We need a six-rotor delivery drone that flies blood bags from a blood bank to clinics the ambulance can't reach in time. It carries the cool box the clinics already use: 444 × 304 × 228 mm, 2.5 kg empty, with a well in the lid 232 × 242 mm and 4 mm deep. Payload inside the box is 5 kg including coolant, and I want 0.18 hours in the air, about 11 minutes, fully loaded. Stay under 25 kg all-up, because the licensing gets harder above that. Our chargers and flight planning are set up for 44.4 V and 3.2 kW in the hover, so keep to those.

It lives on a shelf in a van, so folded it can't be more than 1.4 m across or 650 mm high. One person folds and unfolds it by hand, with no tools. Ready to fly, it has to fit a 2.6 m circle over the rotor tips. Box and batteries get swapped in the field, also without tools, and there must be one obvious thing to pull that kills all power. Keep the box and whatever holds it at least 30 mm off the ground, since clinic yards are wet. It must take a normal touchdown at 0.8 m/s, fully loaded, on a slippery floor as well as on grass.

It flies in rain and gets washed down, so the electronics should be good to IP56. We'll build about 100 a year. It's a mid-priced machine: clinics should be able to afford repairs, but it isn't a toy. Processes and suppliers are up to you.

## Design

**Lifting a full box**

I start with mass, because everything else follows from it. My budget is 20.2 kg with packs, box and coolant. The coolant is 1.24 kg of the 5 kg payload, so the budget flies at 20.2 + 5 − 1.24 = 24.0 kg. The pieces add up to more, even without their leads: 12.9 kg for hub, inner arm tubes, skids, packs and empty box, and 8.3 kg for the six folding arm ends with their rotors. That is 21.2 kg, or 26.2 kg loaded. I size for the heavier figure. It asks 26.2 × 9.81 / 6 = 43 N of each rotor, and I plan on 44 N in hover and 84 N at peak, almost twice the weight.

With six arms, neighbouring motors stand as far from each other as from the centre. At 800 mm, a 710 mm propeller leaves 90 mm between tips and the tip circle is 2 × (800 + 355) = 2,310 mm. I could fill the 2.6 m with 840 mm propellers on an 880 mm radius and save some hover power. Then the tips pass 40 mm apart, and the folded machine grows to about 1.38 m, which uses up the van shelf.

Each propeller sits directly on an outrunner motor. Hover takes 1.8 N·m at 2,460 rpm against a rating of 2.2; peak takes 3.4 against 3.6. Shaft power is 6 × 1.8 × 258 rad/s = 2.8 kW, so I expect 3.2 kW from the packs. Two 6S 16 Ah packs in series give 44.4 V, and 80% of their charge lasts 44.4 × 16 × 0.8 / 3,200 = 0.178 h.

**Arms that fold but don't rock**

Folding the arms down looks tidy, but the lamp at the arm's end would come 376 + 56 = 432 mm below a hinge that is only 386 mm above the floor. So the arms swing sideways about vertical pins, 424 mm from the centre, all the same way round. The folded motors then lie on a 581 mm radius, and the lamps reach about 635 mm. A one-piece propeller would have to be held crosswise to stay within the shelf; pointing outwards, it would reach 581 + 355 = 936 mm. So the blades fold too, and lie back along the arm.

At peak thrust the fold carries 84 N × 0.376 m = 32 N·m. A tongue in a slot can't do that well. With 0.1 mm of play above and below over 16 mm of length, the motor would rock by 0.2 / 16 × 376 = 4.7 mm each way. I therefore slide a turned sleeve over the joint as a splint. Its bores fit fork and tongue within 0.1 mm, an M38 × 1.5 thread draws it on to a cone, at 30° to the axis, that takes up the play, and a spring plunger stops it backing off. The price is just over seven turns per arm. A bought friction insert of 2 N·m holds the open arm. On a 10° slope the arm's weight asks at most 1.38 kg × 9.81 × 0.376 m × sin 10° = 0.9 N·m.

The tubes are 30 mm 6061, with a 1.5 mm wall inside the fold and 1 mm outside. Thrust bends them most at the outer root clamp of the two side arms: 84 N × 665 mm on a section modulus of 912 mm³ is 61 MPa. Carbon tubes of the same size would save about 0.46 kg over all six arms. If the weight allowed it, I would stay with aluminium, which takes rivets, pins and clamps simply and is easy to replace.

Two 2 mm laser-cut plates, 40 mm apart, make the hub. Each tube lies between them in two milled clamps, whose halves stay 0.5 mm apart so that they grip any drawn tube.

**Electronics out in the wash**

With the speed controllers in the hub, their heat would collect under the canopy. I put each one in a pod under its motor, screwed to a 3 mm aluminium cover that is its heat sink. Only two power leads and a signal lead then pass the fold, through a 12 mm bore set beside the pin. At 600 pods a year, a gravity die casting in A356 pays over milling from solid, with seat, socket and cover face machined afterwards. O-ring, gaskets, glands and the motor's sealed bearings close the chamber, and a membrane lets it breathe.

The motor itself is vented. Its two 6901 bearings sit in one bore, under a lip that takes the upward thrust. The aluminium seat grows faster than the steel rings, and the average grip of 0.013 mm is gone at about 65 °C. From there the lip and the magnets' pull keep the rotor in place. Rings without grip can creep and wear the seat, so they need retaining compound, which the model doesn't have yet.

The blades are moulded in glass-filled nylon, 600 of each hand a year. At 3,400 rpm a blade pulls on its pivot with 0.06 kg × 0.16 m × (356 rad/s)² = 1.2 kN. That goes into a stainless bush seated in the hub and its top plate, while a disc spring alone sets the folding friction.

Hover draws 72 A, and peak 190 A for seconds. The 8 AWG leads run through a 150 A slow fuse and one orange isolating plug at one end of the box, about 60 mm above its lid. The two pack plugs near it look the same, so the isolating plug alone has a loop of 3 mm red cord, tied and glued round its outer half. The loop stands 35 mm clear of the plug, outward and up, for a gloved finger. The flight controller rides on four soft dampers at about 22 Hz, well below the rotors' 41 Hz in hover.

**Box, tray and legs**

The packs lie on a folded 5052 tray, hung 88 mm below the hub on eight posts, and slide out at one end. The box hangs under the tray on three webbing straps with cam buckles. Two rubber pads stand in the lid's well with 1 mm of play per side and locate it. Cords from the skids to the straps stop it swaying. The lid opens only once the box is out.

Each skid is a flat loop that leans out by 33°, for a track of about 700 mm. A cross tie of the same tube between the runners would stiffen them, but leaves at most 10 mm under the box as it slides out. I leave it out and give the legs a 2.5 mm wall instead, on 20 mm tube. They are bent soft, welded to the rung and then aged. Nylon shells at the four corners clamp leg to runner and take the wear.

**Putting it together**

Arms are built complete but for their propellers, laid into their lower clamps from above, capped and plugged in. The upper plate then closes the hub, and skids, canopy, tray and propellers follow. Pods, motors and blades are changed from outside. Changing an inner tube is slow: canopy and upper plate come off, and the skid screws with them.

**Against the brief**

- Payload of 5 kg: met on thrust by calculation, 6 × 84 = 504 N against 257 N of weight.
- Time of 0.18 h and 3.2 kW: not shown. The sum comes out at 0.178 h on assumed losses; those of motor and controller must be measured and the packs' charge settled before the flight test. 44.4 V: met.
- 25 kg all-up: missed. Without leads the pieces add up to 26.2 kg, so it is at least 1.2 kg over. Carbon tubes and half of the hub plates' 0.9 kg would save only 0.46 + 0.45 = 0.9 kg. The other 0.3 kg, and the weight of the leads and of the sealing below, must come off the arm ends and the packs, which will cost more; whether packs that are lighter for the same charge still give 190 A must be checked first.
- Folded: met, about 1.27 m across with the blades laid back, and 555 mm high to the antenna tip, against 1.4 m and 650 mm.
- Tip circle: met, 2.31 m.
- Folding by hand: met, with 10 N on the plunger and 2 / 0.376 = 5 N at the motor, though six sleeves take time.
- Box and packs without tools: met, with buckles, cords and hook-and-loop straps. The battery plugs hang in front of the end where both slide out, so they are opened and their leads held aside first.
- One obvious thing to pull: met, the red loop on the isolating plug. The two pack plugs have none, but with the packs in series, pulling any of the three cuts the power.
- Ground clearance: met, 41 mm under the box and 38 mm under its straps, against 30; the loaded legs sag about 2 mm.
- Touchdown at 0.8 m/s: to be tested. I estimate 160 MPa in the legs at 1.0 m/s on a slippery floor, against a yield of 170. A 10 cm drop arrives at 1.4 m/s and can splay them. Before the test, the bending must be worked out for landing on one skid first and for a foot caught in grass; above the yield, the legs need a larger tube.
- IP56: the pods are built for it, to be tested. The hub misses it. It is open at the arm notches, the packs lie open, and the power board has no housing. The board and any unrated unit beside it need a sealed housing with glands, the packs sealed, vented cases, and the main plugs, the power plugs in the arm tubes and the fuse holder sealed types, all to be tested with a water jet and paid for in weight. The model that follows has neither this sealing nor the savings in weight yet, and both hold up its release.
- Price: not costed. Parts, labour and spares must be priced for 100 a year before release.

design.py (build123d, millimetres) builds the pieces and their assembly, and ends with product, the parts list, where each made piece names the folder of its shop programs. Its other words: bodies: what moves as one, the first standing still; joins: how the copies of a body hold; joints: a tree, each at 0 in the pose drawn; after: joints that move first; holds_by: the pair that keeps a setting, or hand, or load; stops: copies that meet at the end of a range; couples: gears, screws, belts and cables; cables: drawn only; order: each copy with the way it comes from, and how far; show: about six seconds of the product at work; carries: the load of its use; yearly: how many are made in a year; spec: the ratings, loads, sizes and flows of such a product; turn: leaves its place by turning; drives: what moves each axis; tools: tool points with their payload; balances: it walks, flies, swims or balances; tolerances: datums, sizes and fits that matter, by piece. Part 1 of 3:

FILE: design.py
"""Six-rotor medical delivery drone with folding arms and an underslung cool box."""
import functools
import math

from build123d import *


# ---- Layout. Hub, arm and pod heights count from the plane of the arm axes.
ARM_Z = 386
MOTOR_R = 800
ARM_ANGLES = (30, 90, 150, 210, 270, 330)
HINGE_R = 424
CORNERS = ((1, 1), (-1, 1), (-1, -1), (1, -1))
CLEAR = {3: 3.4, 4: 4.5, 5: 5.5}  # ISO 273 medium clearance holes
EDGE = 0.5

# ---- Hub
HUB_GAP, PLATE_T = 40, 2
PLATE_IN = HUB_GAP / 2
PLATE_OUT = PLATE_IN + PLATE_T
HUB_QUARTER = ((184, 52), (166, 120), (115, 157), (48, 144))
HUB_CORNER_R = 12
LOWER_INSET, UPPER_INSET = 2, 9
WELL_D = 140  # passes the power board
WINDOW, WINDOW_AT = (44, 38, 10), (62, 108)
CLAMP_W, CLAMP_T, CLAMP_BOLT_Y, CAP_BORE = 51, 12, 20.5, (7.5, 12)
CLAMP_SPLIT = 0.25  # clamp and cap stay apart and grip any drawn tube; their bolts are tightened evenly to 1.8 N m
DECK_SCREW_Y, DECK_TAP = 12.5, (7.2, 8.4)  # M4: thread, drill
CLAMP_INNER_R, CLAMP_SIDE_R, CLAMP_CORNER_R = 88, 129, 175
ROOT_PIN_D, ROOT_PIN_L = 4, 8
PRESS = 0.03  # in reamed holes

# ---- Canopy: inset from the rim and height of each crease
CANOPY_ROWS = ((0, -17), (7, 35), (11, 42), (19, 46), (58, 63))
CANOPY_WALL = 1.5
CANOPY_TOP = CANOPY_ROWS[-1][1]  # flat roof
ARM_NOTCH_W, ARM_NOTCH_Z = 44, 20
SMALL_NOTCH_W, SMALL_NOTCH_Z = 20, -6
LEAD_NOTCH_Y = -26
CANOPY_POST_AT = (60, 76)

TUBE_D = 30
OUTER_WALL, INNER_WALL = 1, 1.5
ROOT_R, ROOT_BUSH = 80, (20, 4.5, 1.5)  # bore, depth and flange of the bush

# ---- Folding joint: lengths count outward from the split
SPIGOT_PLAY, SPIGOT_BORE = 0.3, 23.5
FORK_SPIGOT_D, TONGUE_SPIGOT_D = [TUBE_D - 2 * wall - SPIGOT_PLAY for wall in (INNER_WALL, OUTER_WALL)]
CABLE_Y, CABLE_BORE = -5.5, 12  # beside the axis, so that the folded leads keep a radius of 15
FOLD_BUSH, FOLD_BUSH_OVERSIZE, FOLD_BUSH_ROOM = (14, 12), 0.2, 15
SLEEVE_BORE, SKIRT_BORE, SPLINT_PLAY = 36, 39, 0.1
BARREL_D, LAND_D, RING_D = SLEEVE_BORE - SPLINT_PLAY, SKIRT_BORE - SPLINT_PLAY, 41
LOCK_D, LOCK_PITCH = 38, 1.5  # M38 x 1.5
FORK_END, FORK_SHOULDER, RING_TO, LAND_TO, LOCK_FROM, LOCK_TO = -67, -32, -28, -21, -18, -9
SEAT_X, SEAT_ANGLE, TONGUE_SHOULDER, TONGUE_END = 16, 30, 37, 78
FORK_BORE_TO, TONGUE_BORE_TO = -20, 42
FORK_RIVET_X, TONGUE_RIVET_X = -52, 70
RIVET_D, RIVET_HOLE, RIVET_HEAD, RIVET_GRIP = 3.2, 3.3, 6, 3.5  # ISO 15977 blind rivet
HINGE_Y, HINGE_PIN_D, HINGE_PIN_Z, INSERT_D, INSERT_TOP = 10, 6, (-12, 9), 10, 9.5  # torque insert
KNUCKLE_R = BARREL_D / 2 - HINGE_Y
KNUCKLE_ROOM, KNUCKLE_FILLET = KNUCKLE_R + 0.15, 6
TONGUE_T, TONGUE_PLAY = 10, 0.1
SLEEVE_D, SLEEVE_NOSE_D, SLEEVE_MOUTH, SKIRT_TO, SLEEVE_END = 44, 38, -27, -20.5, 29
SLEEVE_NECK, SLEEVE_RELIEF_D, SLEEVE_RELIEF, SLEEVE_TAPER = 30.8, 38.6, (-8, -5), (19, 23)  # the neck passes a tube that is bonded off centre
O_RING_CORD, O_RING_BORE, O_RING_GROOVE_D, O_RING_GROOVE = 1.5, 36, 36.6, (-25, -23)  # squeezed 20%
CATCH_D, CATCH_L, CATCH_SINK, CATCH_PIN_D, CATCH_RISE, CATCH_STROKE, CATCH_GAP = 6, 10, 0.4, 4, 2.5, 3, 0.3  # spring plunger
CATCH_X = SLEEVE_END + CATCH_GAP + CATCH_PIN_D / 2
SLEEVE_TRAVEL = TONGUE_RIVET_X - RIVET_HEAD / 2 - SLEEVE_END
FOLD = 91

# ---- Motor pod: x outward from the motor's axis
POD_R, POD_BOTTOM, POD_ROOF, POD_SEAT, POD_CEILING = 34, -12, 14, 17, 10.5
POD_NOSE, POD_TAIL = (48, 25), (-62, 15)
POD_DRAFT, POD_STOCK = 2, 1
MOTOR_BOSS_D, PILOT_ROOM = 52, 0.3  # the boss ends inside the motor's vents, which draw air and drain under the flange
MOTOR_RING_BORE, MOTOR_RING_GROOVE = 45, (2, 1.2)  # O-ring, squeezed 20%
CHAMBER_R, CHAMBER_NOSE, CHAMBER_TAIL, CHAMBER_CORNER = 30.5, (44, 12), (-46, 17), 4
SOCKET_D, SOCKET_END, SOCKET_FLOOR, SOCKET_BLEND = 37, -106, -60, (-57, -51.5)
SOCKET_BORE, PASSAGE_D = TUBE_D + 0.1, 16
EAR_X, EAR_L, EAR_Y, EAR_H, EAR_SCREW_Y, EAR_PITCH, SPOT_D = -92, 24, 28, 8, 22.5, 12, 8
SLIT_W, SLIT_SAW_D, SLIT_END = 1.6, 50, (-90, 36)
POD_PIN_X, POD_PIN_D, POD_PIN_L = -76, 3, 6
COVER_T, COVER_FROM, COVER_SCREW_AT, BOSS_R = 3, -50, ((36, 22), (0, 28), (-36, 19)), 4.2
BUMPER = (10, 8.4, 3)
BREATHER_X, BREATHER_HOLE, BREATHER = -34, 3, (10, 0.3)
GASKET_T, GASKET_GAP, STOP_D = 1, 0.8, 5  # the screws seat on stops, which squeeze the cover's gasket 20%
COVER_TOP = POD_BOTTOM - GASKET_GAP
ESC_SIZE, ESC_X, ESC_SCREW_PITCH, ESC_TAP = (56, 30, 10), 4, 36, 6
TERMINALS, TERMINALS_AT, TERMINAL_PITCH, TERMINAL_Z = (12, 18, 6.6), (-6, 9), 6, 0.5  # sockets on the speed controller
BULLET_D, BULLET_LEAF, BULLET_SLEEVE_D, PHASE_PLUG, LAMP_PLUG = 3.5, 0.4, 5, (7, 10), (4, 8)  # length of pin and of sleeve
LEAD_X, LEAD_HOLE, LEAD_FLANGE, PHASE_D, PHASE_R = -33, 11, (13, 1), 2.8, 2.2
GLAND_D, GLAND_FLANGE_D, GLAND_BEAD_D, GLAND_LIP, GLAND_TO = 17.5, 22, 19, 1.5, -45  # squeezed 9% in the passage
GLAND_LEADS = ((3, -2.6), (-3, -2.6), (0, 2))  # plus, minus and signal
SEAL_OVERSIZE = 0.6  # closes a rubber seal on its leads
POD_PLUG_X, POD_PLUG, SIGNAL_PLUG, POD_PLUG_AT = -98, (7, 28), (5, 18), ((4.5, -2.6), (-4.5, -2.6), (0, 4))  # in the tube
M4_DEPTH, MOTOR_TAP = (10, 12.5), (11, 13.5)  # thread, drill

# ---- Lamp
LAMP_Z, LAMP_SCREW_Y, LAMP_WIRE_D = -1, 18.5, 6
LENS_FLANGE, LENS_DOME, LENS_WALL = (46, 18, 3), (28, 13, 7), 2
LENS_GASKET_T, LENS_GAP, LENS_STOP_D = 1.5, 1, 5.6  # soft closed-cell EPDM foam, which the lens squeezes by a third without bowing
LAMP_BOARD, BOARD_T = (26, 11), 1.6

# ---- Outrunner motor, 72 x 15 stator with 24 slots and 28 poles, inside
MOTOR_D, FLANGE_TOP, BASE_TOP, PILOT_D, PILOT_Z, LIP_D = 82, 20, 39.5, 27, 15, 21
MOTOR_BOLT_R, VENT_R, VENT_D, BASE_HOLLOW = 18, 32, 11, (7, 19)
STATOR_D, STATOR_BORE, STATOR_Z, STACK, SLOTS, STATOR_SHOULDER_D = 72, 46, 24, 15, 24, 50
TOOTH_W, COIL_R, COIL_END = 3.2, (26, 34), 3
YOKE_BORE, YOKE_Z, POLES, MAGNET_W, AIR_GAP = 78.4, (21, 44), 28, 6.6, 0.4
BEARING_BORE, BEARING_D, BEARING_W, BEARING_RING = 12, 24, 6, 15.8  # 6901-2RS, play C3
BEARING_Z = (PILOT_Z, 32)
SHAFT_DRAW = 0.6  # the shaft ends short of the bearing, so that the end washer clamps the inner rings
BELL_TOP, BELL_WEB, BELL_HUB_D, BELL_HUB_Z, BELL_SPIGOT = 46, 43.5, 32, (40.5, 48), (75, 42)
BELL_VENTS, BELL_VENT_R, SPOKE_W, VENT_CORNER = 6, (19, 35), 6, 3.5
SHAFT_HEAD, RING_SEAT_D, END_WASHER_T = (16, 2.5), 15, 2

PROP_BOLT_R, PIVOT_R, PROP_R = 12.5, 30, 355
HUB_BOSS, HUB_FLOOR_T, HUB_TOP_T = (38, 26), 7, 3
ROOT_W, ROOT_T, ROOT_HOLE, SHIM_D, SHIM_T = 21.6, 6, 8.2, 20, 0.5
BLADE_SPRING, SPRING_GAP = (16, 8.2, 0.4, 0.9), 0.7  # DIN 2093 C 16; its 115 N alone set a blade's friction, 0.3 N m
HUB_H = HUB_FLOOR_T + ROOT_T + 2 * SHIM_T + SPRING_GAP
PIVOT_HOLE, PIVOT_SEAT, BUSH_EDGE = 8, 2, 0.1
PIVOT_BUSH = (PIVOT_HOLE - 0.05, 5.1, PIVOT_SEAT + HUB_H - HUB_FLOOR_T + HUB_TOP_T)  # seated in hub and plate; the screw is tightened on it
BLADE_Z = BELL_HUB_Z[1] + HUB_FLOOR_T + SHIM_T + ROOT_T / 2
BLADE_SWING = 91
GATE_FLAT = 0.6  # on the root's end, so that the gate's vestige clears the hub
# From the pivot: station, leading edge, trailing edge, blade angle, thickness, edge land, camber
BLADE_ROWS = ((20, ROOT_W / 2, -ROOT_W / 2, 0, ROOT_T, ROOT_T, 0), (45, 18, -21, 13, 5, 2.2, 1), (80, 27, -38, 21, 4.4, 1, 2.6),
              (130, 28, -39, 17, 3.8, 0.9, 3), (200, 23, -32, 11.5, 3, 0.9, 2.5), (265, 17, -23, 9, 2.4, 0.9, 1.7),
              (305, 11, -17, 8, 1.9, 0.9, 1.1), (PROP_R - PIVOT_R, 3, -11, 7, 1.4, 0.9, 0.4))

# ---- Skids: each is a flat loop that leans outward
LEG_D, LEG_BEND_R, LEG_SPLAY, LEG_RAKE = 20, 40, 33, 24
LEG_WALL, RUNG_WALL = 2.5, 1.5  # rung and runner have the thinner wall
LEG_TOP = (156, 136, -41)
FOOT_D, FOOT_SHELL_D, FOOT_L, FOOT_X, FOOT_BOLT_X, FOOT_BOSS, FOOT_RIB = 34, 28, 56, 232, 12, (10, 14.5), 3
LEG_DROP = (ARM_Z + LEG_TOP[2] - FOOT_D / 2) / math.cos(math.radians(LEG_SPLAY))
LEG_HEEL_X = LEG_TOP[0] + LEG_DROP * math.tan(math.radians(LEG_RAKE))
RUNG_D, RUNG_DROP, BUTT_GAP = 16, 188, 0.5
RUNG_X = LEG_TOP[0] + RUNG_DROP * math.tan(math.radians(LEG_RAKE))
BRACKET_X, BRACKET_L, BRACKET_W, BRACKET_BORE, BRACKET_CHAMFER, BRACKET_REACH = 104, 34, 27, 20.3, 6, 28
BRACKET_TOP = -LEG_TOP[2] - PLATE_OUT
LEG_BOLT_PITCH, LEG_RIVET_PITCH, LEG_BLOCK = 21, 15, (12, 34)
BIG_RIVET_D, BIG_RIVET_HOLE, BIG_RIVET_HEAD, BIG_RIVET_GRIP = 4.8, 4.9, 9.5, 6  # ISO 15977 blind rivet

# ---- Battery bay
POST_D, POST_X, POST_Y = 8, (62, 77), 129
TRAY_Z, TRAY_T, TRAY_L, TRAY_W, LIP_H = -110, 1.5, 264, 280, 12
TRAY_LIPS = ((-TRAY_L / 2, -120), (120, TRAY_L / 2))  # turned up at each corner; a cross strap runs between a lip and a post
SIDE_HEM_W, END_HEM_W, HEM_LEG = 236, 44, 3  # turned under wherever a strap leaves the tray; a side hem runs unbroken past the posts and carries both cross straps
PACK_STOP_W, PACK_STOP_GAP, LANCE_GAP = 30, 0.5, 2
TRAY_WINDOW = (84, 50, 8)
PACK, PACK_Y = (180, 75, 68), 75  # 6S 16 Ah
PACK_STRAP_X, PACK_STRAP_W, WEBBING_T = 68, 20, 1.5
PAD = (22, 240, 10)

# ---- Cool box, bought whole: heights count from its underside
BOX_L, BOX_W, BOX_H, BOX_R, BOX_FOOT_R = 444, 304, 190, 35, 14
BOX_STEP, BOX_STEP_Z = 2, 100
RIB_COUNT, RIB_Z, RIB_PITCH, RIB_X, RIB_W, RIB_DEPTH = 7, 28, 9, (-184, 94), 5, 1.2
LINER_WALL, LINER_RIM, LINER_FLOOR, LINER_DRAFT, LINER_R = 1.5, 20, 22, 3, 20
SEAL_T, SEAL_GAP, SEAL_INSET = 3, 2, 10  # the catches squeeze the foam by a third
LID_H, LID_EDGE_R, LID_LOWER_R, LID_PLUG, LID_PLAY = 34, 8, 4, 8, 3
LID_Z = BOX_H + LINER_WALL + SEAL_GAP
LID_WELL = (232, 242, 4)  # the pads stand in it and locate the box
BOX_Z = ARM_Z + TRAY_Z - TRAY_T - PAD[2] + LID_WELL[2] - LID_H - LID_Z
GRIP, GRIP_SCOOP, GRIP_SCOOP_R = (368, 24, 16), (110, 14, 9), 6
GRIP_PIN, GRIP_PLAY = (8, 6), 1
LID_CATCH_X, LID_CATCH_W, LID_CATCH_T, LID_CATCH_TOP = 82, 20, 3, 16
LID_CATCH_PIVOT, LID_CATCH_PIN, LID_CATCH_HOOK = (9, -24), (4, 4), (6.5, 9, 13)  # behind the front and above the lid's underside
LID_OPEN, STAY_D, STAY_Y, STAY_Z = 100, 3, 60, 170
LID_HINGE_X, LID_HINGE, LID_HINGE_RIVET, LID_HINGE_OUT = 52, (44, 28, 2), (13, 18), 4
COOLANT, DIVIDER_T, DIVIDER_HOLE = (175, 200, 20), 2, 20
CROSS_STRAP_X, CROSS_STRAP_W, LONG_STRAP_W = 104, 20, 38
BUCKLE_Z, BUCKLE_L, BUCKLE_T, STRAP_GAP = 60, 70, 9, 10

# ---- Antenna boom, beside the fourth arm
BOOM_ARM, BOOM_Y, BOOM_FROM, BOOM_W, BOOM_H, ANTENNA_R = 3, -34, 136, 15, 20, 276
BOOM_WALL, BOOM_RIVET_R, BOOM_SLOT_W, BOOM_BUSH = 1.5, (146, 164), 6.5, (8, 4, 1.5)  # bore, depth and flange of the bush
ANTENNA_L, ANTENNA_D, ANTENNA_LEAN = 167, 13, 9
SMA_D, SMA_PITCH, SMA_L, SMA_GRIP, SMA_NUT = 6.35, 0.706, 10, 4.5, (8, 2.5)  # SMA, 1/4-36 UNS
JACK_BODY, JACK_FERRULE = (6, 8), (9, -5)

# ---- Electronics
PDB_APOTHEM, PDB_T, PDB_Z, PDB_HOLE_R, PDB_HOLE_ANGLES = 56, 2, -8, 56, (60, 120, 240, 300)
PDB_TOP = PDB_Z + PDB_T
XT60, XT60_PITCH, XT60_SETBACK, XT60_HOLE, MAIN_HOLE = (17, 16, 8.2), 7.2, 15, 2.7, 5
SIGNAL_AT, MAIN_AT, AUX_AT, FC_LINK_AT = (30, 0), (52, 6), (0, 15), (-8, 0)
DAMPER, DAMPER_NECK, DAMPER_FLANGE, DAMPER_WALL, DAMPER_R, DAMPER_ANGLE = (14, 10), 7, (10, 1.5), 0.7, 82, 60
FC_PLATE, FC_ARM_W, FC = (84, 50, PLATE_T), 12, (78, 44, 18)
FC_Z = PLATE_OUT + DAMPER[1] + FC_PLATE[2]
MODULE, MODULE_R = (44, 28, 14), 138
GNSS, GNSS_X, BUZZER_X, SENSOR_X = (50, 14, 24, 10), -128, 130, 118
BUTTON_X, BUTTON_D, BUTTON_PITCH, BUTTON_L = -160, 12, 0.75, 16
COAX_HOLE_R, GROMMET_HOLE, GROMMET = 116, 12, (15, 8, 1.5)
LEAD_GRIP_X, LEAD_GRIP_L, LEAD_PITCH = 180, 14, 8
MAIN_D, ARM_LEAD_D, CORE_D, SIGNAL_D, LAMP_LEAD_D, COAX_D = 6.5, 4.5, 1.6, 2.5, 2, 2  # 8, 12 and 22 AWG; multi-core signal and lamp leads
MAIN_PLUG, FUSE_HOLDER = (50, 22, 12), (56, 26, 16)
PULL_LOOP = (3, 35)  # cord and height of the finger's room
ISOLATOR_AT, ISOLATOR_WAY = (250, -60, -58), (0.66, -0.24, -0.71)
FUSE_AT, FUSE_WAY = (312, -72, -128), (0.66, -0.1, -0.74)
PACK_PLUGS_AT, PACK_PLUGS_WAY, PACK_PLUG_PITCH, POLE_PITCH = (296, -3, -154), (-1, 0, 1), 52, 10

LOW = (Align.CENTER, Align.CENTER, Align.MIN)
HIGH = (Align.CENTER, Align.CENTER, Align.MAX)
RING_CHAMFER = 0.3


# ---------------------------------------------------------------- geometry
def polar(radius, angle):
    return radius * math.cos(math.radians(angle)), radius * math.sin(math.radians(angle))


def turned_by(point, angle):
    c, s = polar(1, angle)
    return point[0] * c - point[1] * s, point[0] * s + point[1] * c


def four(x, y):
    return [(sx * x, sy * y) for sx, sy in CORNERS]


def bolt_circle(radius, count=4, start=45):
    return [polar(radius, start + 360 * i / count) for i in range(count)]


def shifted(points, by, closed=True):
    """A polyline moved to its left, with mitred corners."""
    points = [Vector(*p) for p in points]
    pairs = list(zip(points, points[1:] + points[:1]))[:None if closed else -1]
    normals = [Vector(a.Y - b.Y, b.X - a.X).normalized() for a, b in pairs]
    around = zip(normals[-1:] + normals, normals) if closed else zip(normals[:1] + normals, normals + normals[-1:])
    return [tuple(p + (a + b) * (by / (1 + a.dot(b))))[:2] for p, (a, b) in zip(points, around)]


def half_section(rows, plane=Plane.XZ):
    """The section of a turned piece from rows of diameter and position."""
    with BuildSketch(plane) as section:
        with BuildLine():
            Polyline([(d / 2, at) for d, at in rows], close=True)
        make_face()
    return section.sketch


ALONG_X = Plane((0, 0, 0), x_dir=(0, 1, 0), z_dir=(0, 0, -1))


def ring_rows(outer, bore, low, high, edge=RING_CHAMFER):
    return [(bore, low), (outer - 2 * edge, low), (outer, low + edge), (outer, high - edge), (outer - 2 * edge, high), (bore, high)]


def rounded(length, width, radius, z=0):
    with BuildSketch(Plane.XY.offset(z)) as outline:
        RectangleRounded(length, width, radius)
    return outline.sketch


def drilled(d, depth, tap=None, tap_depth=0):
    """Rows of a blind hole that goes down from z = 0 and ends in the drill's point."""
    thread = [(tap, 0), (tap, -tap_depth), (d, -tap_depth)] if tap else [(d, 0)]
    return [(0, 0), *thread, (d, -depth), (0, -depth - d / 2 / math.tan(math.radians(59)))]


TAP_DRILL = {3: 2.5, 4: 3.3, 5: 4.2, 6: 5}


@functools.cache
def blind_hole(d, depth, tap=None, tap_depth=0):
    with BuildPart() as hole:
        revolve(half_section(drilled(d, depth, tap, tap_depth)), Axis.Z)
    return hole.part


def tapped(size, thread, depth):
    return blind_hole(TAP_DRILL[size], depth, size, thread)


def facing(origin, normal):
    return Plane(origin, z_dir=normal).location


# ---------------------------------------------------------------- hub
def hub_outline(inset, z=0):
    quarter = list(HUB_QUARTER)
    half = quarter + [(-x, y) for x, y in reversed(quarter)]
    with BuildSketch(Plane.XY.offset(z)) as outline:
        Polygon(shifted(half + [(-x, -y) for x, y in half], inset), align=None)
        fillet(outline.vertices(), HUB_CORNER_R)
    return outline.sketch


def clamp_radii(angle):
    return CLAMP_INNER_R, CLAMP_SIDE_R if angle % 180 == 90 else CLAMP_CORNER_R


def at_clamps(y):
    return [turned_by((r, side * y), a) for a in ARM_ANGLES for r in clamp_radii(a) for side in (-1, 1)]


CLAMP_BOLTS, DECK_SCREWS = at_clamps(CLAMP_BOLT_Y), at_clamps(DECK_SCREW_Y)
POSTS = [at for x in POST_X for at in four(x, POST_Y)]
LEG_BOLTS = [at for inboard in (0, LEG_BOLT_PITCH) for at in four(BRACKET_X, LEG_TOP[1] - inboard)]
DAMPERS = four(*polar(DAMPER_R, DAMPER_ANGLE))
PDB_HOLES = [polar(PDB_HOLE_R, a) for a in PDB_HOLE_ANGLES]
BOOM_RIVETS = [turned_by((r, BOOM_Y), ARM_ANGLES[BOOM_ARM]) for r in BOOM_RIVET_R]
COAX_HOLE = turned_by((COAX_HOLE_R, BOOM_Y), ARM_ANGLES[BOOM_ARM])
SENSOR_HOLE = (SENSOR_X - 2 * GROMMET_HOLE, 0)


def make_lower_plate():
    with BuildPart() as plate:
        extrude(hub_outline(LOWER_INSET), PLATE_T)
        with BuildSketch():
            with Locations(*CLAMP_BOLTS, *POSTS):
                Circle(CLEAR[4] / 2)
            with Locations(*BOOM_RIVETS):
                Circle(RIVET_HOLE / 2)
            with Locations((BUTTON_X, 0)):
                Circle(BUTTON_D / 2 + 0.1)
            with Locations(*LEG_BOLTS):
                Circle(CLEAR[5] / 2)
            with Locations(*PDB_HOLES):
                Circle(CLEAR[3] / 2)
        extrude(amount=PLATE_T, mode=Mode.SUBTRACT)
    return plate.part


def make_upper_plate():
    with BuildPart() as plate:
        extrude(hub_outline(UPPER_INSET), PLATE_T)
        with BuildSketch():
            Circle(WELL_D / 2)
            with Locations(*four(*WINDOW_AT)):
                RectangleRounded(*WINDOW)
            with Locations(*DECK_SCREWS, *four(*CANOPY_POST_AT)):
                Circle(CLEAR[4] / 2)
            with Locations(*LEG_BOLTS):
                Circle(CLEAR[5] / 2)
            with Locations(*DAMPERS):
                Circle(DAMPER_NECK / 2)
            with Locations(COAX_HOLE, SENSOR_HOLE):
                Circle(GROMMET_HOLE / 2)
        extrude(amount=PLATE_T, mode=Mode.SUBTRACT)
    return plate.part


def clamp_half():
    """Half of a tube clamp, about the tube's axis."""
    with BuildPart() as half:
        with BuildSketch(Plane.YZ) as face:
            with Locations((0, (PLATE_IN + CLAMP_SPLIT) / 2)):
                Rectangle(CLAMP_W, PLATE_IN - CLAMP_SPLIT)
            chamfer(face.vertices(), EDGE)
            Circle(TUBE_D / 2, mode=Mode.SUBTRACT)
        extrude(amount=CLAMP_T / 2, both=True)
    return half.part


def make_root_clamp():
    """Screwed to the lower plate; the cap's bolts enter the same two threads from the other side."""
    with BuildPart() as clamp:
        add(clamp_half())
        with Locations((0, CLAMP_BOLT_Y, PLATE_IN), (0, -CLAMP_BOLT_Y, PLATE_IN)):
            Hole(4 / 2)  # M4
        with Locations((0, 0, PLATE_IN)):
            Hole((ROOT_PIN_D - PRESS) / 2)
    return clamp.part


def make_root_cap():
    """Holds its arm before the upper plate is screwed on to it."""
    with BuildPart() as cap:
        add(clamp_half())
        with Locations((0, CLAMP_BOLT_Y, PLATE_IN), (0, -CLAMP_BOLT_Y, PLATE_IN)):
            CounterBoreHole(CLEAR[4] / 2, CAP_BORE[0] / 2, CAP_BORE[1])
        with Locations((0, DECK_SCREW_Y, PLATE_IN), (0, -DECK_SCREW_Y, PLATE_IN)):
            add(tapped(4, *DECK_TAP), mode=Mode.SUBTRACT)
    return cap.part


def canopy_form(wall=0, below=0):
    rows = shifted(CANOPY_ROWS + ((CANOPY_ROWS[-1][0] + 10, CANOPY_TOP),), -wall, closed=False)[:-1]
    (i0, z0), (i1, z1) = rows[:2]
    rim = CANOPY_ROWS[0][1] - below
    rows[0] = (i0 + (i1 - i0) * (rim - z0) / (z1 - z0), rim)
    with BuildPart() as form:
        loft([hub_outline(inset, z) for inset, z in rows], ruled=True)
    return form.part


def canopy_notches():
    """Each notch in the rim: its direction, sideways offset, width and top."""
    return [*[(a, 0, ARM_NOTCH_W, ARM_NOTCH_Z) for a in ARM_ANGLES], (0, LEAD_NOTCH_Y, SMALL_NOTCH_W, SMALL_NOTCH_Z),
            (ARM_ANGLES[BOOM_ARM], BOOM_Y + 3, SMALL_NOTCH_W + 4, BOOM_H - PLATE_IN + 1)]


def make_canopy():
    with BuildPart() as canopy:
        add(canopy_form())
        add(canopy_form(CANOPY_WALL, below=1), mode=Mode.SUBTRACT)
        for angle, offset, width, top in canopy_notches():
            with Locations(Rot(0, 0, angle) * Pos(CLAMP_CORNER_R, offset, top)):
                Box(100, width, 60, align=HIGH, mode=Mode.SUBTRACT)
        with Locations(*[(x, y, CANOPY_TOP) for x, y in four(*CANOPY_POST_AT)]):
            Hole(CLEAR[4] / 2, 5)
    return canopy.part


def post(length):
    with BuildPart() as pillar:
        revolve(half_section(ring_rows(POST_D, 0, 0, length, EDGE)), Axis.Z)
        with Locations(Pos(0, 0, length), Rot(180, 0, 0)):
            add(tapped(4, *M4_DEPTH), mode=Mode.SUBTRACT)
    return pillar.part


TRAY_POST_L = -TRAY_Z - PLATE_OUT
CANOPY_POST_L = CANOPY_TOP - CANOPY_WALL - PLATE_OUT


def make_tray_post():
    return post(TRAY_POST_L)


def make_canopy_post():
    return post(CANOPY_POST_L)


# ---------------------------------------------------------------- arms
INNER_TUBE_L = HINGE_R + FORK_SHOULDER - ROOT_R
OUTER_TUBE_R = HINGE_R + TONGUE_SHOULDER
OUTER_TUBE_L = MOTOR_R + SOCKET_FLOOR - OUTER_TUBE_R
# Holes through one wall: place along the tube, side, diameter
INNER_TUBE_HOLES = ((CLAMP_INNER_R - ROOT_R, -1, ROOT_PIN_D + 0.1), (HINGE_R + FORK_RIVET_X - ROOT_R, 1, RIVET_HOLE))
OUTER_TUBE_HOLES = ((TONGUE_RIVET_X - TONGUE_SHOULDER, 1, RIVET_HOLE), (MOTOR_R + POD_PIN_X - OUTER_TUBE_R, 1, POD_PIN_D + 0.1))


def arm_tube(wall, length, holes):
    with BuildPart() as tube:
        with BuildSketch(Plane.YZ):
            Circle(TUBE_D / 2)
            Circle(TUBE_D / 2 - wall, mode=Mode.SUBTRACT)
        extrude(amount=length)
        for x, side, d in holes:
            with Locations(facing((x, 0, 0), (0, 0, side))):
                Cylinder(d / 2, TUBE_D, align=LOW, mode=Mode.SUBTRACT)
    return tube.part


def make_inner_tube():
    return arm_tube(INNER_WALL, INNER_TUBE_L, INNER_TUBE_HOLES)


def make_outer_tube():
    return arm_tube(OUTER_WALL, OUTER_TUBE_L, OUTER_TUBE_HOLES)


def on_seat(d):
    """The row of a diameter on the cone that tongue and sleeve share."""
    return d, SEAT_X + (BARREL_D - d) / 2 / math.tan(math.radians(SEAT_ANGLE))


DRILL_CONE = SPIGOT_BORE / 2 / math.tan(math.radians(59))
LOCK_LEAD = (LOCK_D - BARREL_D) / 2
JOINT_FACE_Y = HINGE_Y - math.sqrt((KNUCKLE_R + KNUCKLE_FILLET) ** 2 - KNUCKLE_FILLET ** 2)
FORK_SPIGOT = [(FORK_SPIGOT_D - 1, FORK_END), (FORK_SPIGOT_D, FORK_END + EDGE), (FORK_SPIGOT_D, FORK_SHOULDER), (RING_D - 1, FORK_SHOULDER), (RING_D, FORK_SHOULDER + EDGE)]
FORK_LAND = [(RING_D, RING_TO), (LAND_D, RING_TO), (LAND_D, LAND_TO - (LAND_D - LOCK_D) / 2), (LOCK_D, LAND_TO)]
FORK_RELIEF = [(BARREL_D, LAND_TO), (BARREL_D, LOCK_FROM), (LOCK_D, LOCK_FROM)]
FORK_HEAD = [(LOCK_D, LOCK_TO - LOCK_LEAD), (BARREL_D, LOCK_TO), (BARREL_D, KNUCKLE_R)]
TONGUE_COLLAR = [(BARREL_D, -KNUCKLE_R), on_seat(BARREL_D), on_seat(TUBE_D), (TUBE_D, TONGUE_SHOULDER - EDGE), (TUBE_D - 1, TONGUE_SHOULDER)]
TONGUE_SPIGOT = [(TONGUE_SPIGOT_D, TONGUE_SHOULDER), (TONGUE_SPIGOT_D, TONGUE_END - EDGE), (TONGUE_SPIGOT_D - 1, TONGUE_END)]
CATCH_SEAT_D, CATCH_HOLE = CATCH_D + 0.1, CATCH_SINK + CATCH_L + 1  # the plunger is set in retaining compound


def lead_way(way, length):
    """The bore for the leads, which runs back from the joint face, and the seat of its bush."""
    with BuildPart() as bore:
        rows = [(0, -KNUCKLE_R), (FOLD_BUSH[0], -KNUCKLE_R), FOLD_BUSH, (CABLE_BORE, FOLD_BUSH[1]), (CABLE_BORE, length), (0, length)]
        plane = Plane((0, CABLE_Y, 0), z_dir=(way, 0, 0))
        revolve(plane * half_section(rows), Axis(plane.origin, plane.z_dir))
    return bore.part


def fork_waste():
    """What is milled off the fork's end, seen along the pin: it leaves the joint face and the round lugs."""
    pin = Vector(0, HINGE_Y)
    blend = pin + (Vector(KNUCKLE_FILLET, JOINT_FACE_Y) - pin).normalized() * KNUCKLE_R
    with BuildSketch() as waste:
        with BuildLine():
            Polyline((0, BARREL_D / 2), (0, BARREL_D), (BARREL_D, BARREL_D), (BARREL_D, -BARREL_D), (0, -BARREL_D), (0, JOINT_FACE_Y))
            RadiusArc((0, JOINT_FACE_Y), blend, KNUCKLE_FILLET)
            RadiusArc(blend, (0, BARREL_D / 2), -KNUCKLE_R)
        make_face()
    return waste.sketch


def make_hinge_fork():
    with BuildPart() as fork:
        bore = [(0, KNUCKLE_R), (0, FORK_BORE_TO + DRILL_CONE), (SPIGOT_BORE, FORK_BORE_TO), (SPIGOT_BORE, FORK_END)]
        revolve(half_section(FORK_SPIGOT + FORK_LAND + FORK_RELIEF + FORK_HEAD + bore, ALONG_X), Axis.X)
        revolve(half_section([(d, x) for d, xs in ((O_RING_GROOVE_D, O_RING_GROOVE), (RING_D, O_RING_GROOVE[::-1])) for x in xs], ALONG_X), Axis.X, mode=Mode.SUBTRACT)
        extrude(fork_waste(), BARREL_D, both=True, mode=Mode.SUBTRACT)
        add(lead_way(-1, 1 - FORK_BORE_TO), mode=Mode.SUBTRACT)
        with Locations(facing((0, CABLE_Y, 0), (1, 0, 0))):  # the lugs clear the tongue's bush
            Cylinder(FOLD_BUSH_ROOM / 2, KNUCKLE_R, align=LOW, mode=Mode.SUBTRACT)
        with Locations((-KNUCKLE_ROOM, CABLE_Y, 0)):
            Box(BARREL_D, BARREL_D, TONGUE_T + 2 * TONGUE_PLAY, align=(Align.MIN, Align.MIN, Align.CENTER), mode=Mode.SUBTRACT)
        with Locations((0, HINGE_Y, 0)):  # the insert turns in the upper lug; its pin is pressed into the lower
            Cylinder((INSERT_D + 0.03) / 2, BARREL_D, align=LOW, mode=Mode.SUBTRACT)
            Cylinder((HINGE_PIN_D - PRESS) / 2, BARREL_D, align=HIGH, mode=Mode.SUBTRACT)
        with Locations((FORK_RIVET_X, 0, 0)):
            Cylinder(RIVET_HOLE / 2, TUBE_D, align=LOW, mode=Mode.SUBTRACT)
    return fork.part


def make_hinge_tongue():
    with BuildPart() as tongue:
        bore = [(SPIGOT_BORE, TONGUE_END), (SPIGOT_BORE, TONGUE_BORE_TO), (0, TONGUE_BORE_TO - DRILL_CONE), (0, -KNUCKLE_R)]
        revolve(half_section(TONGUE_COLLAR + TONGUE_SPIGOT + bore, ALONG_X), Axis.X)
        with BuildSketch():
            with Locations((-BARREL_D / 2, 0)):
                Rectangle(BARREL_D, 2 * BARREL_D)
            with Locations((0, HINGE_Y)):
                Circle(KNUCKLE_R, mode=Mode.SUBTRACT)
        extrude(amount=BARREL_D, both=True, mode=Mode.SUBTRACT)
        add(lead_way(1, TONGUE_BORE_TO + 1), mode=Mode.SUBTRACT)
        for side, align in ((1, Align.MIN), (-1, Align.MAX)):
            with Locations((KNUCKLE_ROOM, CABLE_Y, side * TONGUE_T / 2)):
                Box(BARREL_D, BARREL_D, BARREL_D, align=(Align.MAX, Align.MIN, align), mode=Mode.SUBTRACT)
        with Locations((0, HINGE_Y, TONGUE_T)):
            Hole((INSERT_D - PRESS) / 2)
        with Locations(facing((CATCH_X, TUBE_D / 2, 0), (0, 1, 0))):
            add(blind_hole(CATCH_SEAT_D, CATCH_HOLE), mode=Mode.SUBTRACT)
        with Locations((TONGUE_RIVET_X, 0, 0)):
            Cylinder(RIVET_HOLE / 2, TUBE_D, align=LOW, mode=Mode.SUBTRACT)
    return tongue.part


SLEEVE_SKIRT = [(SKIRT_BORE + 1, SLEEVE_MOUTH), (SKIRT_BORE, SLEEVE_MOUTH + 1), (SKIRT_BORE, SKIRT_TO)]
SLEEVE_THREAD_FROM = SKIRT_TO + (SKIRT_BORE - LOCK_D) / 2
SLEEVE_SEAT = [on_seat(SLEEVE_BORE), on_seat(SLEEVE_NECK)]
SLEEVE_OUTSIDE = [(SLEEVE_D - 1, SLEEVE_MOUTH), (SLEEVE_D, SLEEVE_MOUTH + EDGE), (SLEEVE_D, SLEEVE_TAPER[0]), (SLEEVE_NOSE_D, SLEEVE_TAPER[1]), (SLEEVE_NOSE_D, SLEEVE_END - EDGE),
                  (SLEEVE_NOSE_D - 1, SLEEVE_END)]


def make_lock_sleeve():
    """A splint: its two bores lie close on fork and tongue and carry the bending. The greased thread draws it on to the tongue's cone, which takes up the play."""
    with BuildPart() as sleeve:
        nut = [(LOCK_D, SLEEVE_THREAD_FROM), (LOCK_D, SLEEVE_RELIEF[0]), *[(SLEEVE_RELIEF_D, x) for x in SLEEVE_RELIEF], (SLEEVE_BORE, SLEEVE_RELIEF[1])]
        revolve(half_section(SLEEVE_OUTSIDE[::-1] + SLEEVE_SKIRT + nut + SLEEVE_SEAT + [(SLEEVE_NECK, SLEEVE_END)], ALONG_X), Axis.X)
    return sleeve.part


CATCH_COLLAR, CATCH_COLLAR_Z = (4.8, 1), -3


def make_catch_body():
    """Its outer end is z = 0; the spring lies inside the pin."""
    with BuildPart() as body:
        floor, bore, room = CATCH_COLLAR_Z - CATCH_COLLAR[1] - CATCH_STROKE, CATCH_PIN_D + 0.1, CATCH_COLLAR[0] + 0.1
        revolve(half_section([(0, -CATCH_L), (CATCH_D - 1, -CATCH_L), (CATCH_D, EDGE - CATCH_L), (CATCH_D, 0), (bore, 0), (bore, CATCH_COLLAR_Z), (room, CATCH_COLLAR_Z), (room, floor), (0, floor)]), Axis.Z)
    return body.part


def make_catch_pin():
    """Springs out behind the sleeve's nose once the sleeve is home; the sleeve's cone presses it in on the way there."""
    with BuildPart() as pin:
        foot, top = CATCH_COLLAR_Z - CATCH_COLLAR[1], CATCH_SINK + CATCH_RISE
        revolve(half_section([(0, foot), (CATCH_COLLAR[0], foot), (CATCH_COLLAR[0], CATCH_COLLAR_Z), (CATCH_PIN_D, CATCH_COLLAR_Z), (CATCH_PIN_D, top), (0, top)]), Axis.Z)
        fillet(pin.edges().group_by(Axis.Z)[-1], 0.8)
    return pin.part


def make_fold_bush():
    """Lines the bore's mouth, which is z = 0, so that the leads touch no metal edge."""
    with BuildPart() as bush:
        revolve(half_section(ring_rows(FOLD_BUSH[0] + FOLD_BUSH_OVERSIZE, CABLE_BORE - 0.4, -FOLD_BUSH[1], 0, 0.2)), Axis.Z)
        fillet(bush.edges().filter_by(GeomType.CIRCLE).group_by(SortBy.RADIUS)[0], 0.8)
    return bush.part


def make_root_bush():
    bore, depth, flange = ROOT_BUSH
    with BuildPart() as bush:
        body = TUBE_D - 2 * INNER_WALL + SEAL_OVERSIZE
        revolve(half_section([(bore, -flange), (TUBE_D, -flange), (TUBE_D, 0), (body, 0), (body, depth - 1), (body - 2, depth), (bore, depth)], ALONG_X), Axis.X)
    return bush.part


# ---------------------------------------------------------------- motor pods
COVER_SCREWS = [(x, side * y) for x, y in COVER_SCREW_AT for side in (1, -1)]
EAR_SCREWS = [(EAR_X + side * EAR_PITCH / 2, EAR_SCREW_Y) for side in (-1, 1)]
ESC_SCREWS = [(ESC_X + side * ESC_SCREW_PITCH / 2, 0) for side in (-1, 1)]
PHASE_SOCKETS = [TERMINALS_AT[1] + i * TERMINAL_PITCH for i in (-1, 0, 1)]
PHASE_LEADS = bolt_circle(PHASE_R, 3, 0)
CAST_BOTTOM = COVER_TOP - POD_STOCK
POD_TAP, LAMP_TAP = (8, 9.5), (5.5, 7)  # M3: thread, drill


def teardrop(radius, nose, tail, corner):
    """A circle drawn out to a flat nose and a flat tail."""
    def touch(point, way):
        return polar(radius, math.degrees(math.atan2(point[1], point[0]) + way * math.acos(radius / math.hypot(*point))))
    front, back = touch(nose, 1), touch(tail, -1)
    with BuildSketch() as outline:
        with BuildLine():
            for s in (1, -1):
                a, b, c, d = [(x, s * y) for x, y in (nose, front, back, tail)]
                Line(a, b)
                RadiusArc(b, c, -s * radius)
                Line(c, d)
            for x, y in (nose, tail):
                Line((x, y), (x, -y))
        make_face()
        fillet([v for v in outline.vertices() if min(abs(v.X - nose[0]), abs(v.X - tail[0])) < 1e-3], corner)
    return outline.sketch


def chamber(inset=0):
    with BuildSketch() as outline:
        add(teardrop(CHAMBER_R, CHAMBER_NOSE, CHAMBER_TAIL, 6))
        for x, y in COVER_SCREWS:
            with Locations((x, y + math.copysign(BOSS_R, y))):
                SlotCenterToCenter(2 * BOSS_R, 2 * BOSS_R, rotation=90, mode=Mode.SUBTRACT)
    return Sketch([Face(outline.face().outer_wire().offset_2d(-CHAMBER_CORNER).offset_2d(CHAMBER_CORNER - inset))])


def pod_room():
    """The chamber for the speed controller, open downward."""
    with BuildPart() as room:
        extrude(Pos(0, 0, CAST_BOTTOM) * chamber(), POD_CEILING - CAST_BOTTOM, dir=(0, 0, 1), taper=POD_DRAFT)
        fillet(room.edges().group_by(Axis.Z)[-1], 1.5)
    return room.part


@functools.cache
def pod_form():
    """The outside of the casting, parted on the plane of the arm."""
    with BuildPart() as form:
        outline = teardrop(POD_R, (POD_NOSE[0] + 2 * POD_STOCK, POD_NOSE[1]), POD_TAIL, 5)
        extrude(outline, POD_ROOF, dir=(0, 0, 1), taper=POD_DRAFT)
        extrude(outline, -CAST_BOTTOM, dir=(0, 0, -1), taper=POD_DRAFT)
        with BuildSketch(Plane.XY.offset(POD_ROOF)):
            Circle(MOTOR_BOSS_D / 2)
        extrude(amount=POD_SEAT + POD_STOCK - POD_ROOF, taper=POD_DRAFT)
        socket = [(0, SOCKET_END), (SOCKET_D - 2, SOCKET_END), (SOCKET_D, SOCKET_END + 1), (SOCKET_D, SOCKET_BLEND[0]), (PASSAGE_D + 4, SOCKET_BLEND[1]), (0, SOCKET_BLEND[1])]
        revolve(half_section(socket, ALONG_X), Axis.X)
        ear = Pos(EAR_X, EAR_Y - 8) * rounded(EAR_L, 16, 4)
        for side in (1, -1):
            extrude(ear, EAR_H + POD_STOCK, dir=(0, 0, side), taper=POD_DRAFT)
    return form.part


def make_pod():
    with BuildPart() as pod:
        add(pod_form())
        add(pod_room(), mode=Mode.SUBTRACT)
        # Machined faces: motor seat, cover seat with its stops, and lamp seat
        with Locations((0, 0, POD_SEAT)):
            Cylinder(POD_R, 5, align=LOW, mode=Mode.SUBTRACT)
        with Locations((COVER_FROM - 1, 0, POD_BOTTOM)):
            Box(120, 100, 5, align=(Align.MIN, Align.CENTER, Align.MAX), mode=Mode.SUBTRACT)
        with Locations(*[(x, y, COVER_TOP) for x, y in COVER_SCREWS]):
            Cylinder(STOP_D / 2, GASKET_GAP, align=LOW)
        with Locations(facing((POD_NOSE[0], 0, 0), (1, 0, 0))):
            Box(100, 100, 5, align=LOW, mode=Mode.SUBTRACT)
        # Tube socket, slit and clamp screws
        bore = [(0, SOCKET_END), (SOCKET_BORE + 1, SOCKET_END), (SOCKET_BORE, SOCKET_END + EDGE), (SOCKET_BORE, SOCKET_FLOOR), (PASSAGE_D, SOCKET_FLOOR), (PASSAGE_D, CHAMBER_TAIL[0] + 3), (0, CHAMBER_TAIL[0] + 3)]
        revolve(half_section(bore, ALONG_X), Axis.X, mode=Mode.SUBTRACT)
        with BuildSketch():
            with Locations((SLIT_END[0] - SLIT_SAW_D / 2, SLIT_END[1])):
                SlotCenterToCenter(SLIT_SAW_D, SLIT_SAW_D)
        extrude(amount=SLIT_W / 2, both=True, mode=Mode.SUBTRACT)
        for x, y in EAR_SCREWS:
            with Locations((x, y, EAR_H)):
                Cylinder(SPOT_D / 2, 3, align=LOW, mode=Mode.SUBTRACT)
                Cylinder(CLEAR[4] / 2, EAR_H, align=HIGH, mode=Mode.SUBTRACT)
                Cylinder(4 / 2, 3 * EAR_H, align=HIGH, mode=Mode.SUBTRACT)  # M4
        with Locations((POD_PIN_X, 0, 0)):
            Cylinder((POD_PIN_D - PRESS) / 2, SOCKET_D, align=LOW, mode=Mode.SUBTRACT)
        # Motor pilot, O-ring groove, screws and lead hole
        with Locations((0, 0, POD_SEAT)):
            CounterBoreHole(LIP_D / 2, PILOT_D / 2, POD_SEAT - PILOT_Z + PILOT_ROOM)
        with BuildSketch(Plane.XY.offset(POD_SEAT)):
            Circle(MOTOR_RING_BORE / 2 + MOTOR_RING_GROOVE[0])
            Circle(MOTOR_RING_BORE / 2, mode=Mode.SUBTRACT)
        extrude(amount=-MOTOR_RING_GROOVE[1], mode=Mode.SUBTRACT)
        with Locations(*[(x, y, POD_SEAT) for x, y in bolt_circle(MOTOR_BOLT_R)]):
            Hole(CLEAR[4] / 2, 8)
        with Locations((LEAD_X, 0, POD_ROOF)):
            Hole(LEAD_HOLE / 2, 5)
        # Tapped holes for cover and lens
        with Locations(*[facing((x, y, COVER_TOP), (0, 0, -1)) for x, y in COVER_SCREWS]):
            add(tapped(3, *POD_TAP), mode=Mode.SUBTRACT)
        with Locations(*[facing((POD_NOSE[0], side * LAMP_SCREW_Y, LAMP_Z), (1, 0, 0)) for side in (-1, 1)]):
            add(tapped(3, *LAMP_TAP), mode=Mode.SUBTRACT)
        with Locations(facing((POD_NOSE[0], 0, LAMP_Z), (1, 0, 0))):
            Hole(LAMP_WIRE_D / 2, POD_NOSE[0] - CHAMBER_NOSE[0] + 3)
    return pod.part


def cover_outline():
    with BuildSketch() as outline:
        add(teardrop(POD_R - EDGE, (POD_NOSE[0], POD_NOSE[1] - EDGE), (COVER_FROM, CHAMBER_TAIL[1] + 3), 5))
    return outline.sketch


def make_pod_cover():
    """The speed controller's heat sink: its whole heat plate is screwed to it over thermal paste, the screws set in sealant."""
    with BuildPart() as cover:
        with BuildSketch():
            add(cover_outline())
            with Locations(*COVER_SCREWS, *ESC_SCREWS):
                Circle(CLEAR[3] / 2, mode=Mode.SUBTRACT)
            with Locations((BREATHER_X, 0)):
                Circle(BREATHER_HOLE / 2, mode=Mode.SUBTRACT)
        extrude(amount=COVER_T)
    return cover.part


def make_cover_gasket():
    with BuildPart() as gasket:
        with BuildSketch():
            add(cover_outline())
            add(chamber(), mode=Mode.SUBTRACT)
            with Locations(*COVER_SCREWS):
                Circle(STOP_D / 2 + 0.1, mode=Mode.SUBTRACT)
        extrude(amount=GASKET_T)
    return gasket.part


LENS_SCREWS = [(side * LAMP_SCREW_Y, 0) for side in (-1, 1)]


def make_lens():
    length, width, height = LENS_DOME
    with BuildPart() as lens:
        extrude(rounded(*LENS_FLANGE[:2], 4), LENS_FLANGE[2], taper=2)
        extrude(rounded(length, width, 3.5, LENS_FLANGE[2]), height - LENS_FLANGE[2], taper=3)
        fillet(lens.edges().group_by(Axis.Z)[-1], 1.5)
        extrude(rounded(length - 2 * LENS_WALL, width - 2 * LENS_WALL, 1.5), height - LENS_WALL, taper=2, mode=Mode.SUBTRACT)
        extrude(rounded(LAMP_BOARD[0] + 0.5, LAMP_BOARD[1] + 0.5, 1), BOARD_T, taper=1, mode=Mode.SUBTRACT)
        with Locations(*LENS_SCREWS):
            Cone(LENS_STOP_D / 2 - 0.05, LENS_STOP_D / 2, LENS_GAP, align=HIGH)
            Hole(CLEAR[3] / 2)
    return lens.part


def make_lens_gasket():
    with BuildPart() as gasket:
        with BuildSketch():
            RectangleRounded(*LENS_FLANGE[:2], 4)
            Circle(LAMP_WIRE_D / 2, mode=Mode.SUBTRACT)
            with Locations(*LENS_SCREWS):
                Circle(LENS_STOP_D / 2 + 0.1, mode=Mode.SUBTRACT)
        extrude(amount=LENS_GASKET_T)
    return gasket.part


def make_lamp_board():
    with BuildPart() as board:
        extrude(rounded(*LAMP_BOARD, 1), BOARD_T)
    return board.part


TERMINAL_FRONT, TERMINAL_BACK = TERMINALS_AT[0] + TERMINALS[0] / 2, TERMINALS_AT[0] - TERMINALS[0] / 2
PHASE_PLUGS = [facing((TERMINAL_FRONT, y, TERMINAL_Z), (1, 0, 0)) for y in PHASE_SOCKETS]
LAMP_SOCKET = facing((TERMINAL_BACK, TERMINALS_AT[1] - 1, TERMINAL_Z), (-1, 0, 0))


def make_speed_controller():
    """Potted unit on its heat plate, with sockets for the three phases and the lamp on top."""
    with BuildPart() as unit:
        extrude(Pos(ESC_X, 0) * rounded(*ESC_SIZE[:2], 4, COVER_TOP), ESC_SIZE[2])
        extrude(Pos(TERMINALS_AT) * rounded(*TERMINALS[:2], 1, COVER_TOP + ESC_SIZE[2]), TERMINALS[2])
        for sockets, (pin, _) in ((PHASE_PLUGS, PHASE_PLUG), ([LAMP_SOCKET], LAMP_PLUG)):
            with Locations(*sockets):
                Hole(BULLET_D / 2, pin + EDGE / 2)
        with Locations(*[facing((x, y, COVER_TOP), (0, 0, -1)) for x, y in ESC_SCREWS]):
            Hole(3 / 2, ESC_TAP)  # M3
    return unit.part

def bullet(pin, sleeve):
    """A plug that is slim enough to pass the hole of its lead; its hollow pin is slit into four spring leaves."""
    with BuildPart() as plug:
        d = BULLET_D + PRESS
        revolve(half_section([(0, -pin), (d - BULLET_LEAF, -pin), (d, EDGE - pin), (d, 0), (BULLET_SLEEVE_D, 0), (BULLET_SLEEVE_D, sleeve - 1), (BULLET_SLEEVE_D - 1, sleeve), (0, sleeve)]), Axis.Z)
        with Locations((0, 0, -EDGE)), PolarLocations(0, 2, angular_range=180):
            Box(BULLET_SLEEVE_D, EDGE, pin, align=HIGH, mode=Mode.SUBTRACT)
        Cylinder(BULLET_D / 2 - BULLET_LEAF, pin, align=HIGH, mode=Mode.SUBTRACT)
    return plug.part


def make_lead_seal():
    """A grommet with a flange on each side of the pod's roof."""
    (flange, lip), body = LEAD_FLANGE, LEAD_HOLE + SEAL_OVERSIZE
    with BuildPart() as seal:
        revolve(half_section([(0, POD_CEILING - lip), (flange, POD_CEILING - lip), (flange, POD_CEILING), (body, POD_CEILING), (body, POD_ROOF), (flange, POD_ROOF),
                              (flange, POD_ROOF + lip), (0, POD_ROOF + lip)]), Axis.Z)
        with Locations(*PHASE_LEADS):
            Hole(PHASE_D / 2)
    return seal.part


GLAND_ENDS = (SOCKET_FLOOR - GLAND_LIP, GLAND_TO + GLAND_LIP)
ARM_LEADS = (ARM_LEAD_D, ARM_LEAD_D, SIGNAL_D)


def make_pod_gland():
    """Shuts the passage from the arm tube; its bead springs out inside the chamber."""
    with BuildPart() as gland:
        revolve(half_section([(0, GLAND_ENDS[0]), (GLAND_FLANGE_D, GLAND_ENDS[0]), (GLAND_FLANGE_D, SOCKET_FLOOR), (GLAND_D, SOCKET_FLOOR), (GLAND_D, GLAND_TO), (GLAND_BEAD_D, GLAND_TO),
                              (PASSAGE_D - 1, GLAND_ENDS[1]), (0, GLAND_ENDS[1])], ALONG_X), Axis.X)
        for (y, z), d in zip(GLAND_LEADS, ARM_LEADS):
            with Locations(facing((GLAND_TO, y, z), (1, 0, 0))):
                Hole(d / 2)
    return gland.part


def make_bumper():
    with BuildPart() as bumper:
        Cone(BUMPER[1] / 2, BUMPER[0] / 2, BUMPER[2], align=HIGH)
    return bumper.part


def make_breather():
    with BuildPart() as patch:
        Cylinder(BREATHER[0] / 2, BREATHER[1], align=LOW)
    return patch.part


# ---------------------------------------------------------------- motors
LIP_Z = BEARING_Z[1] + BEARING_W
STATOR_SEAT_D = STATOR_BORE - 0.06
BASE_UNDER = [(PILOT_D - 0.05 - 2 * RING_CHAMFER, PILOT_Z), (PILOT_D - 0.05, PILOT_Z + RING_CHAMFER), (PILOT_D - 0.05, POD_SEAT), (MOTOR_D - 1, POD_SEAT), (MOTOR_D, POD_SEAT + EDGE)]
BASE_OVER = [(MOTOR_D, FLANGE_TOP), (STATOR_SHOULDER_D, FLANGE_TOP), (STATOR_SHOULDER_D, STATOR_Z), (STATOR_SEAT_D, STATOR_Z), (STATOR_SEAT_D, BASE_TOP - EDGE), (STATOR_SEAT_D - 1, BASE_TOP)]
BEARING_SEAT_D, BEARING_SEAT_BAND = BEARING_D - 0.02, [-0.008, 0.013]  # 24 N7
BASE_BORE = [(LIP_D, BASE_TOP), (LIP_D, LIP_Z), (BEARING_SEAT_D, LIP_Z), (BEARING_SEAT_D, PILOT_Z + RING_CHAMFER), (BEARING_SEAT_D + 2 * RING_CHAMFER, PILOT_Z)]


def make_motor_base():
    with BuildPart() as base:
        revolve(half_section(BASE_UNDER + BASE_OVER + BASE_BORE), Axis.Z)
        with Locations(*[(x, y, BASE_TOP) for x, y in bolt_circle(VENT_R, 6, 0)]):
            Hole(VENT_D / 2)
        with Locations(*[facing((x, y, POD_SEAT), (0, 0, -1)) for x, y in bolt_circle(MOTOR_BOLT_R, 4, 0)]):
            add(blind_hole(*BASE_HOLLOW), mode=Mode.SUBTRACT)
        with Locations(*[facing((x, y, POD_SEAT), (0, 0, -1)) for x, y in bolt_circle(MOTOR_BOLT_R)]):
            add(tapped(4, *MOTOR_TAP), mode=Mode.SUBTRACT)
    return base.part


def make_stator():
    """Laminated core with a coil on each tooth."""
    inner, outer = COIL_R
    with BuildPart() as stator:
        with BuildSketch(Plane.XY.offset(STATOR_Z)):
            Circle(inner + EDGE)
            with PolarLocations(STATOR_D / 2 - 1.2, SLOTS):
                Rectangle(2, 2 * TOOTH_W + 1)
            Circle(STATOR_BORE / 2, mode=Mode.SUBTRACT)
        extrude(amount=STACK)
        with BuildSketch(Plane.XY.offset(STATOR_Z - COIL_END)):
            with PolarLocations(0, SLOTS):
                Polygon((inner, -2.9), (outer, -4), (outer, 4), (inner, 2.9), align=None)
        extrude(amount=STACK + 2 * COIL_END)
    return stator.part


def make_magnet_ring():
    """Steel yoke lined with magnets."""
    with BuildPart() as ring:
        revolve(half_section(ring_rows(MOTOR_D, YOKE_BORE, *YOKE_Z)), Axis.Z)
        with BuildSketch(Plane.XY.offset(STATOR_Z)):
            with PolarLocations(STATOR_D / 2 + AIR_GAP, POLES):
                Rectangle((YOKE_BORE - STATOR_D) / 2, MAGNET_W, align=(Align.MIN, Align.CENTER))
        extrude(amount=STACK)
    return ring.part


BELL_FIT_D = YOKE_BORE - 0.06
BELL_OVER = [(BELL_HUB_D - 1, BELL_HUB_Z[1]), (BELL_HUB_D, BELL_HUB_Z[1] - EDGE), (BELL_HUB_D, BELL_TOP), (MOTOR_D - 2, BELL_TOP), (MOTOR_D, BELL_TOP - 1)]
BELL_RIM = [(MOTOR_D, YOKE_Z[1]), (BELL_FIT_D, YOKE_Z[1]), (BELL_FIT_D, BELL_SPIGOT[1] + RING_CHAMFER), (BELL_FIT_D - 2 * RING_CHAMFER, BELL_SPIGOT[1])]
BELL_UNDER = [(BELL_SPIGOT[0], BELL_SPIGOT[1]), (BELL_SPIGOT[0], BELL_WEB), (BELL_HUB_D, BELL_WEB), (BELL_HUB_D, BELL_HUB_Z[0]), (RING_SEAT_D, BELL_HUB_Z[0]), (RING_SEAT_D, LIP_Z)]
BELL_BORE_D = BEARING_BORE - PRESS


def bell_vents():
    with BuildSketch() as vents:
        Circle(BELL_VENT_R[1])
        Circle(BELL_VENT_R[0], mode=Mode.SUBTRACT)
        with PolarLocations(MOTOR_D / 4, BELL_VENTS):
            Rectangle(MOTOR_D / 2, SPOKE_W, mode=Mode.SUBTRACT)
        fillet(vents.vertices(), VENT_CORNER)
    return vents.sketch


def make_bell():
    """With shaft and magnet ring it is balanced to ISO 21940 G6.3, by putty in the corner of the recess."""
    with BuildPart() as bell:
        bore = [(BELL_BORE_D, LIP_Z), (BELL_BORE_D, BELL_HUB_Z[1] - EDGE), (BELL_BORE_D + 1, BELL_HUB_Z[1])]
        revolve(half_section(BELL_OVER + BELL_RIM + BELL_UNDER + bore), Axis.Z)
        extrude(bell_vents(), BELL_HUB_Z[1], dir=(0, 0, 1), mode=Mode.SUBTRACT)
        with Locations(*[(x, y, BELL_HUB_Z[1]) for x, y in bolt_circle(PROP_BOLT_R)]):
            Hole(3 / 2)  # M3
    return bell.part


SHAFT_END, SHAFT_TAP = PILOT_Z + SHAFT_DRAW, (10, 13)
SHAFT_TOP = BELL_HUB_Z[1] + SHAFT_HEAD[1]
SHAFT_HEAD_D = SHAFT_HEAD[0] - 0.05


def make_shaft():
    with BuildPart() as shaft:
        rows = [(0, SHAFT_END), (BEARING_BORE - 1, SHAFT_END), (BEARING_BORE, SHAFT_END + EDGE), (BEARING_BORE, BELL_HUB_Z[1]), (SHAFT_HEAD_D, BELL_HUB_Z[1]),
                (SHAFT_HEAD_D, SHAFT_TOP - EDGE), (SHAFT_HEAD_D - 1, SHAFT_TOP), (0, SHAFT_TOP)]
        revolve(half_section(rows), Axis.Z)
        with Locations(facing((0, 0, SHAFT_END), (0, 0, -1))):
            add(tapped(5, *SHAFT_TAP), mode=Mode.SUBTRACT)
    return shaft.part


def ring(outer, bore, length, edge=RING_CHAMFER):
    with BuildPart() as piece:
        revolve(half_section(ring_rows(outer, bore, 0, length, edge)), Axis.Z)
    return piece.part


SPACER_L = BEARING_Z[1] - BEARING_Z[0] - BEARING_W
INNER_SPACER = (RING_SEAT_D, BEARING_BORE + 0.1, SPACER_L)
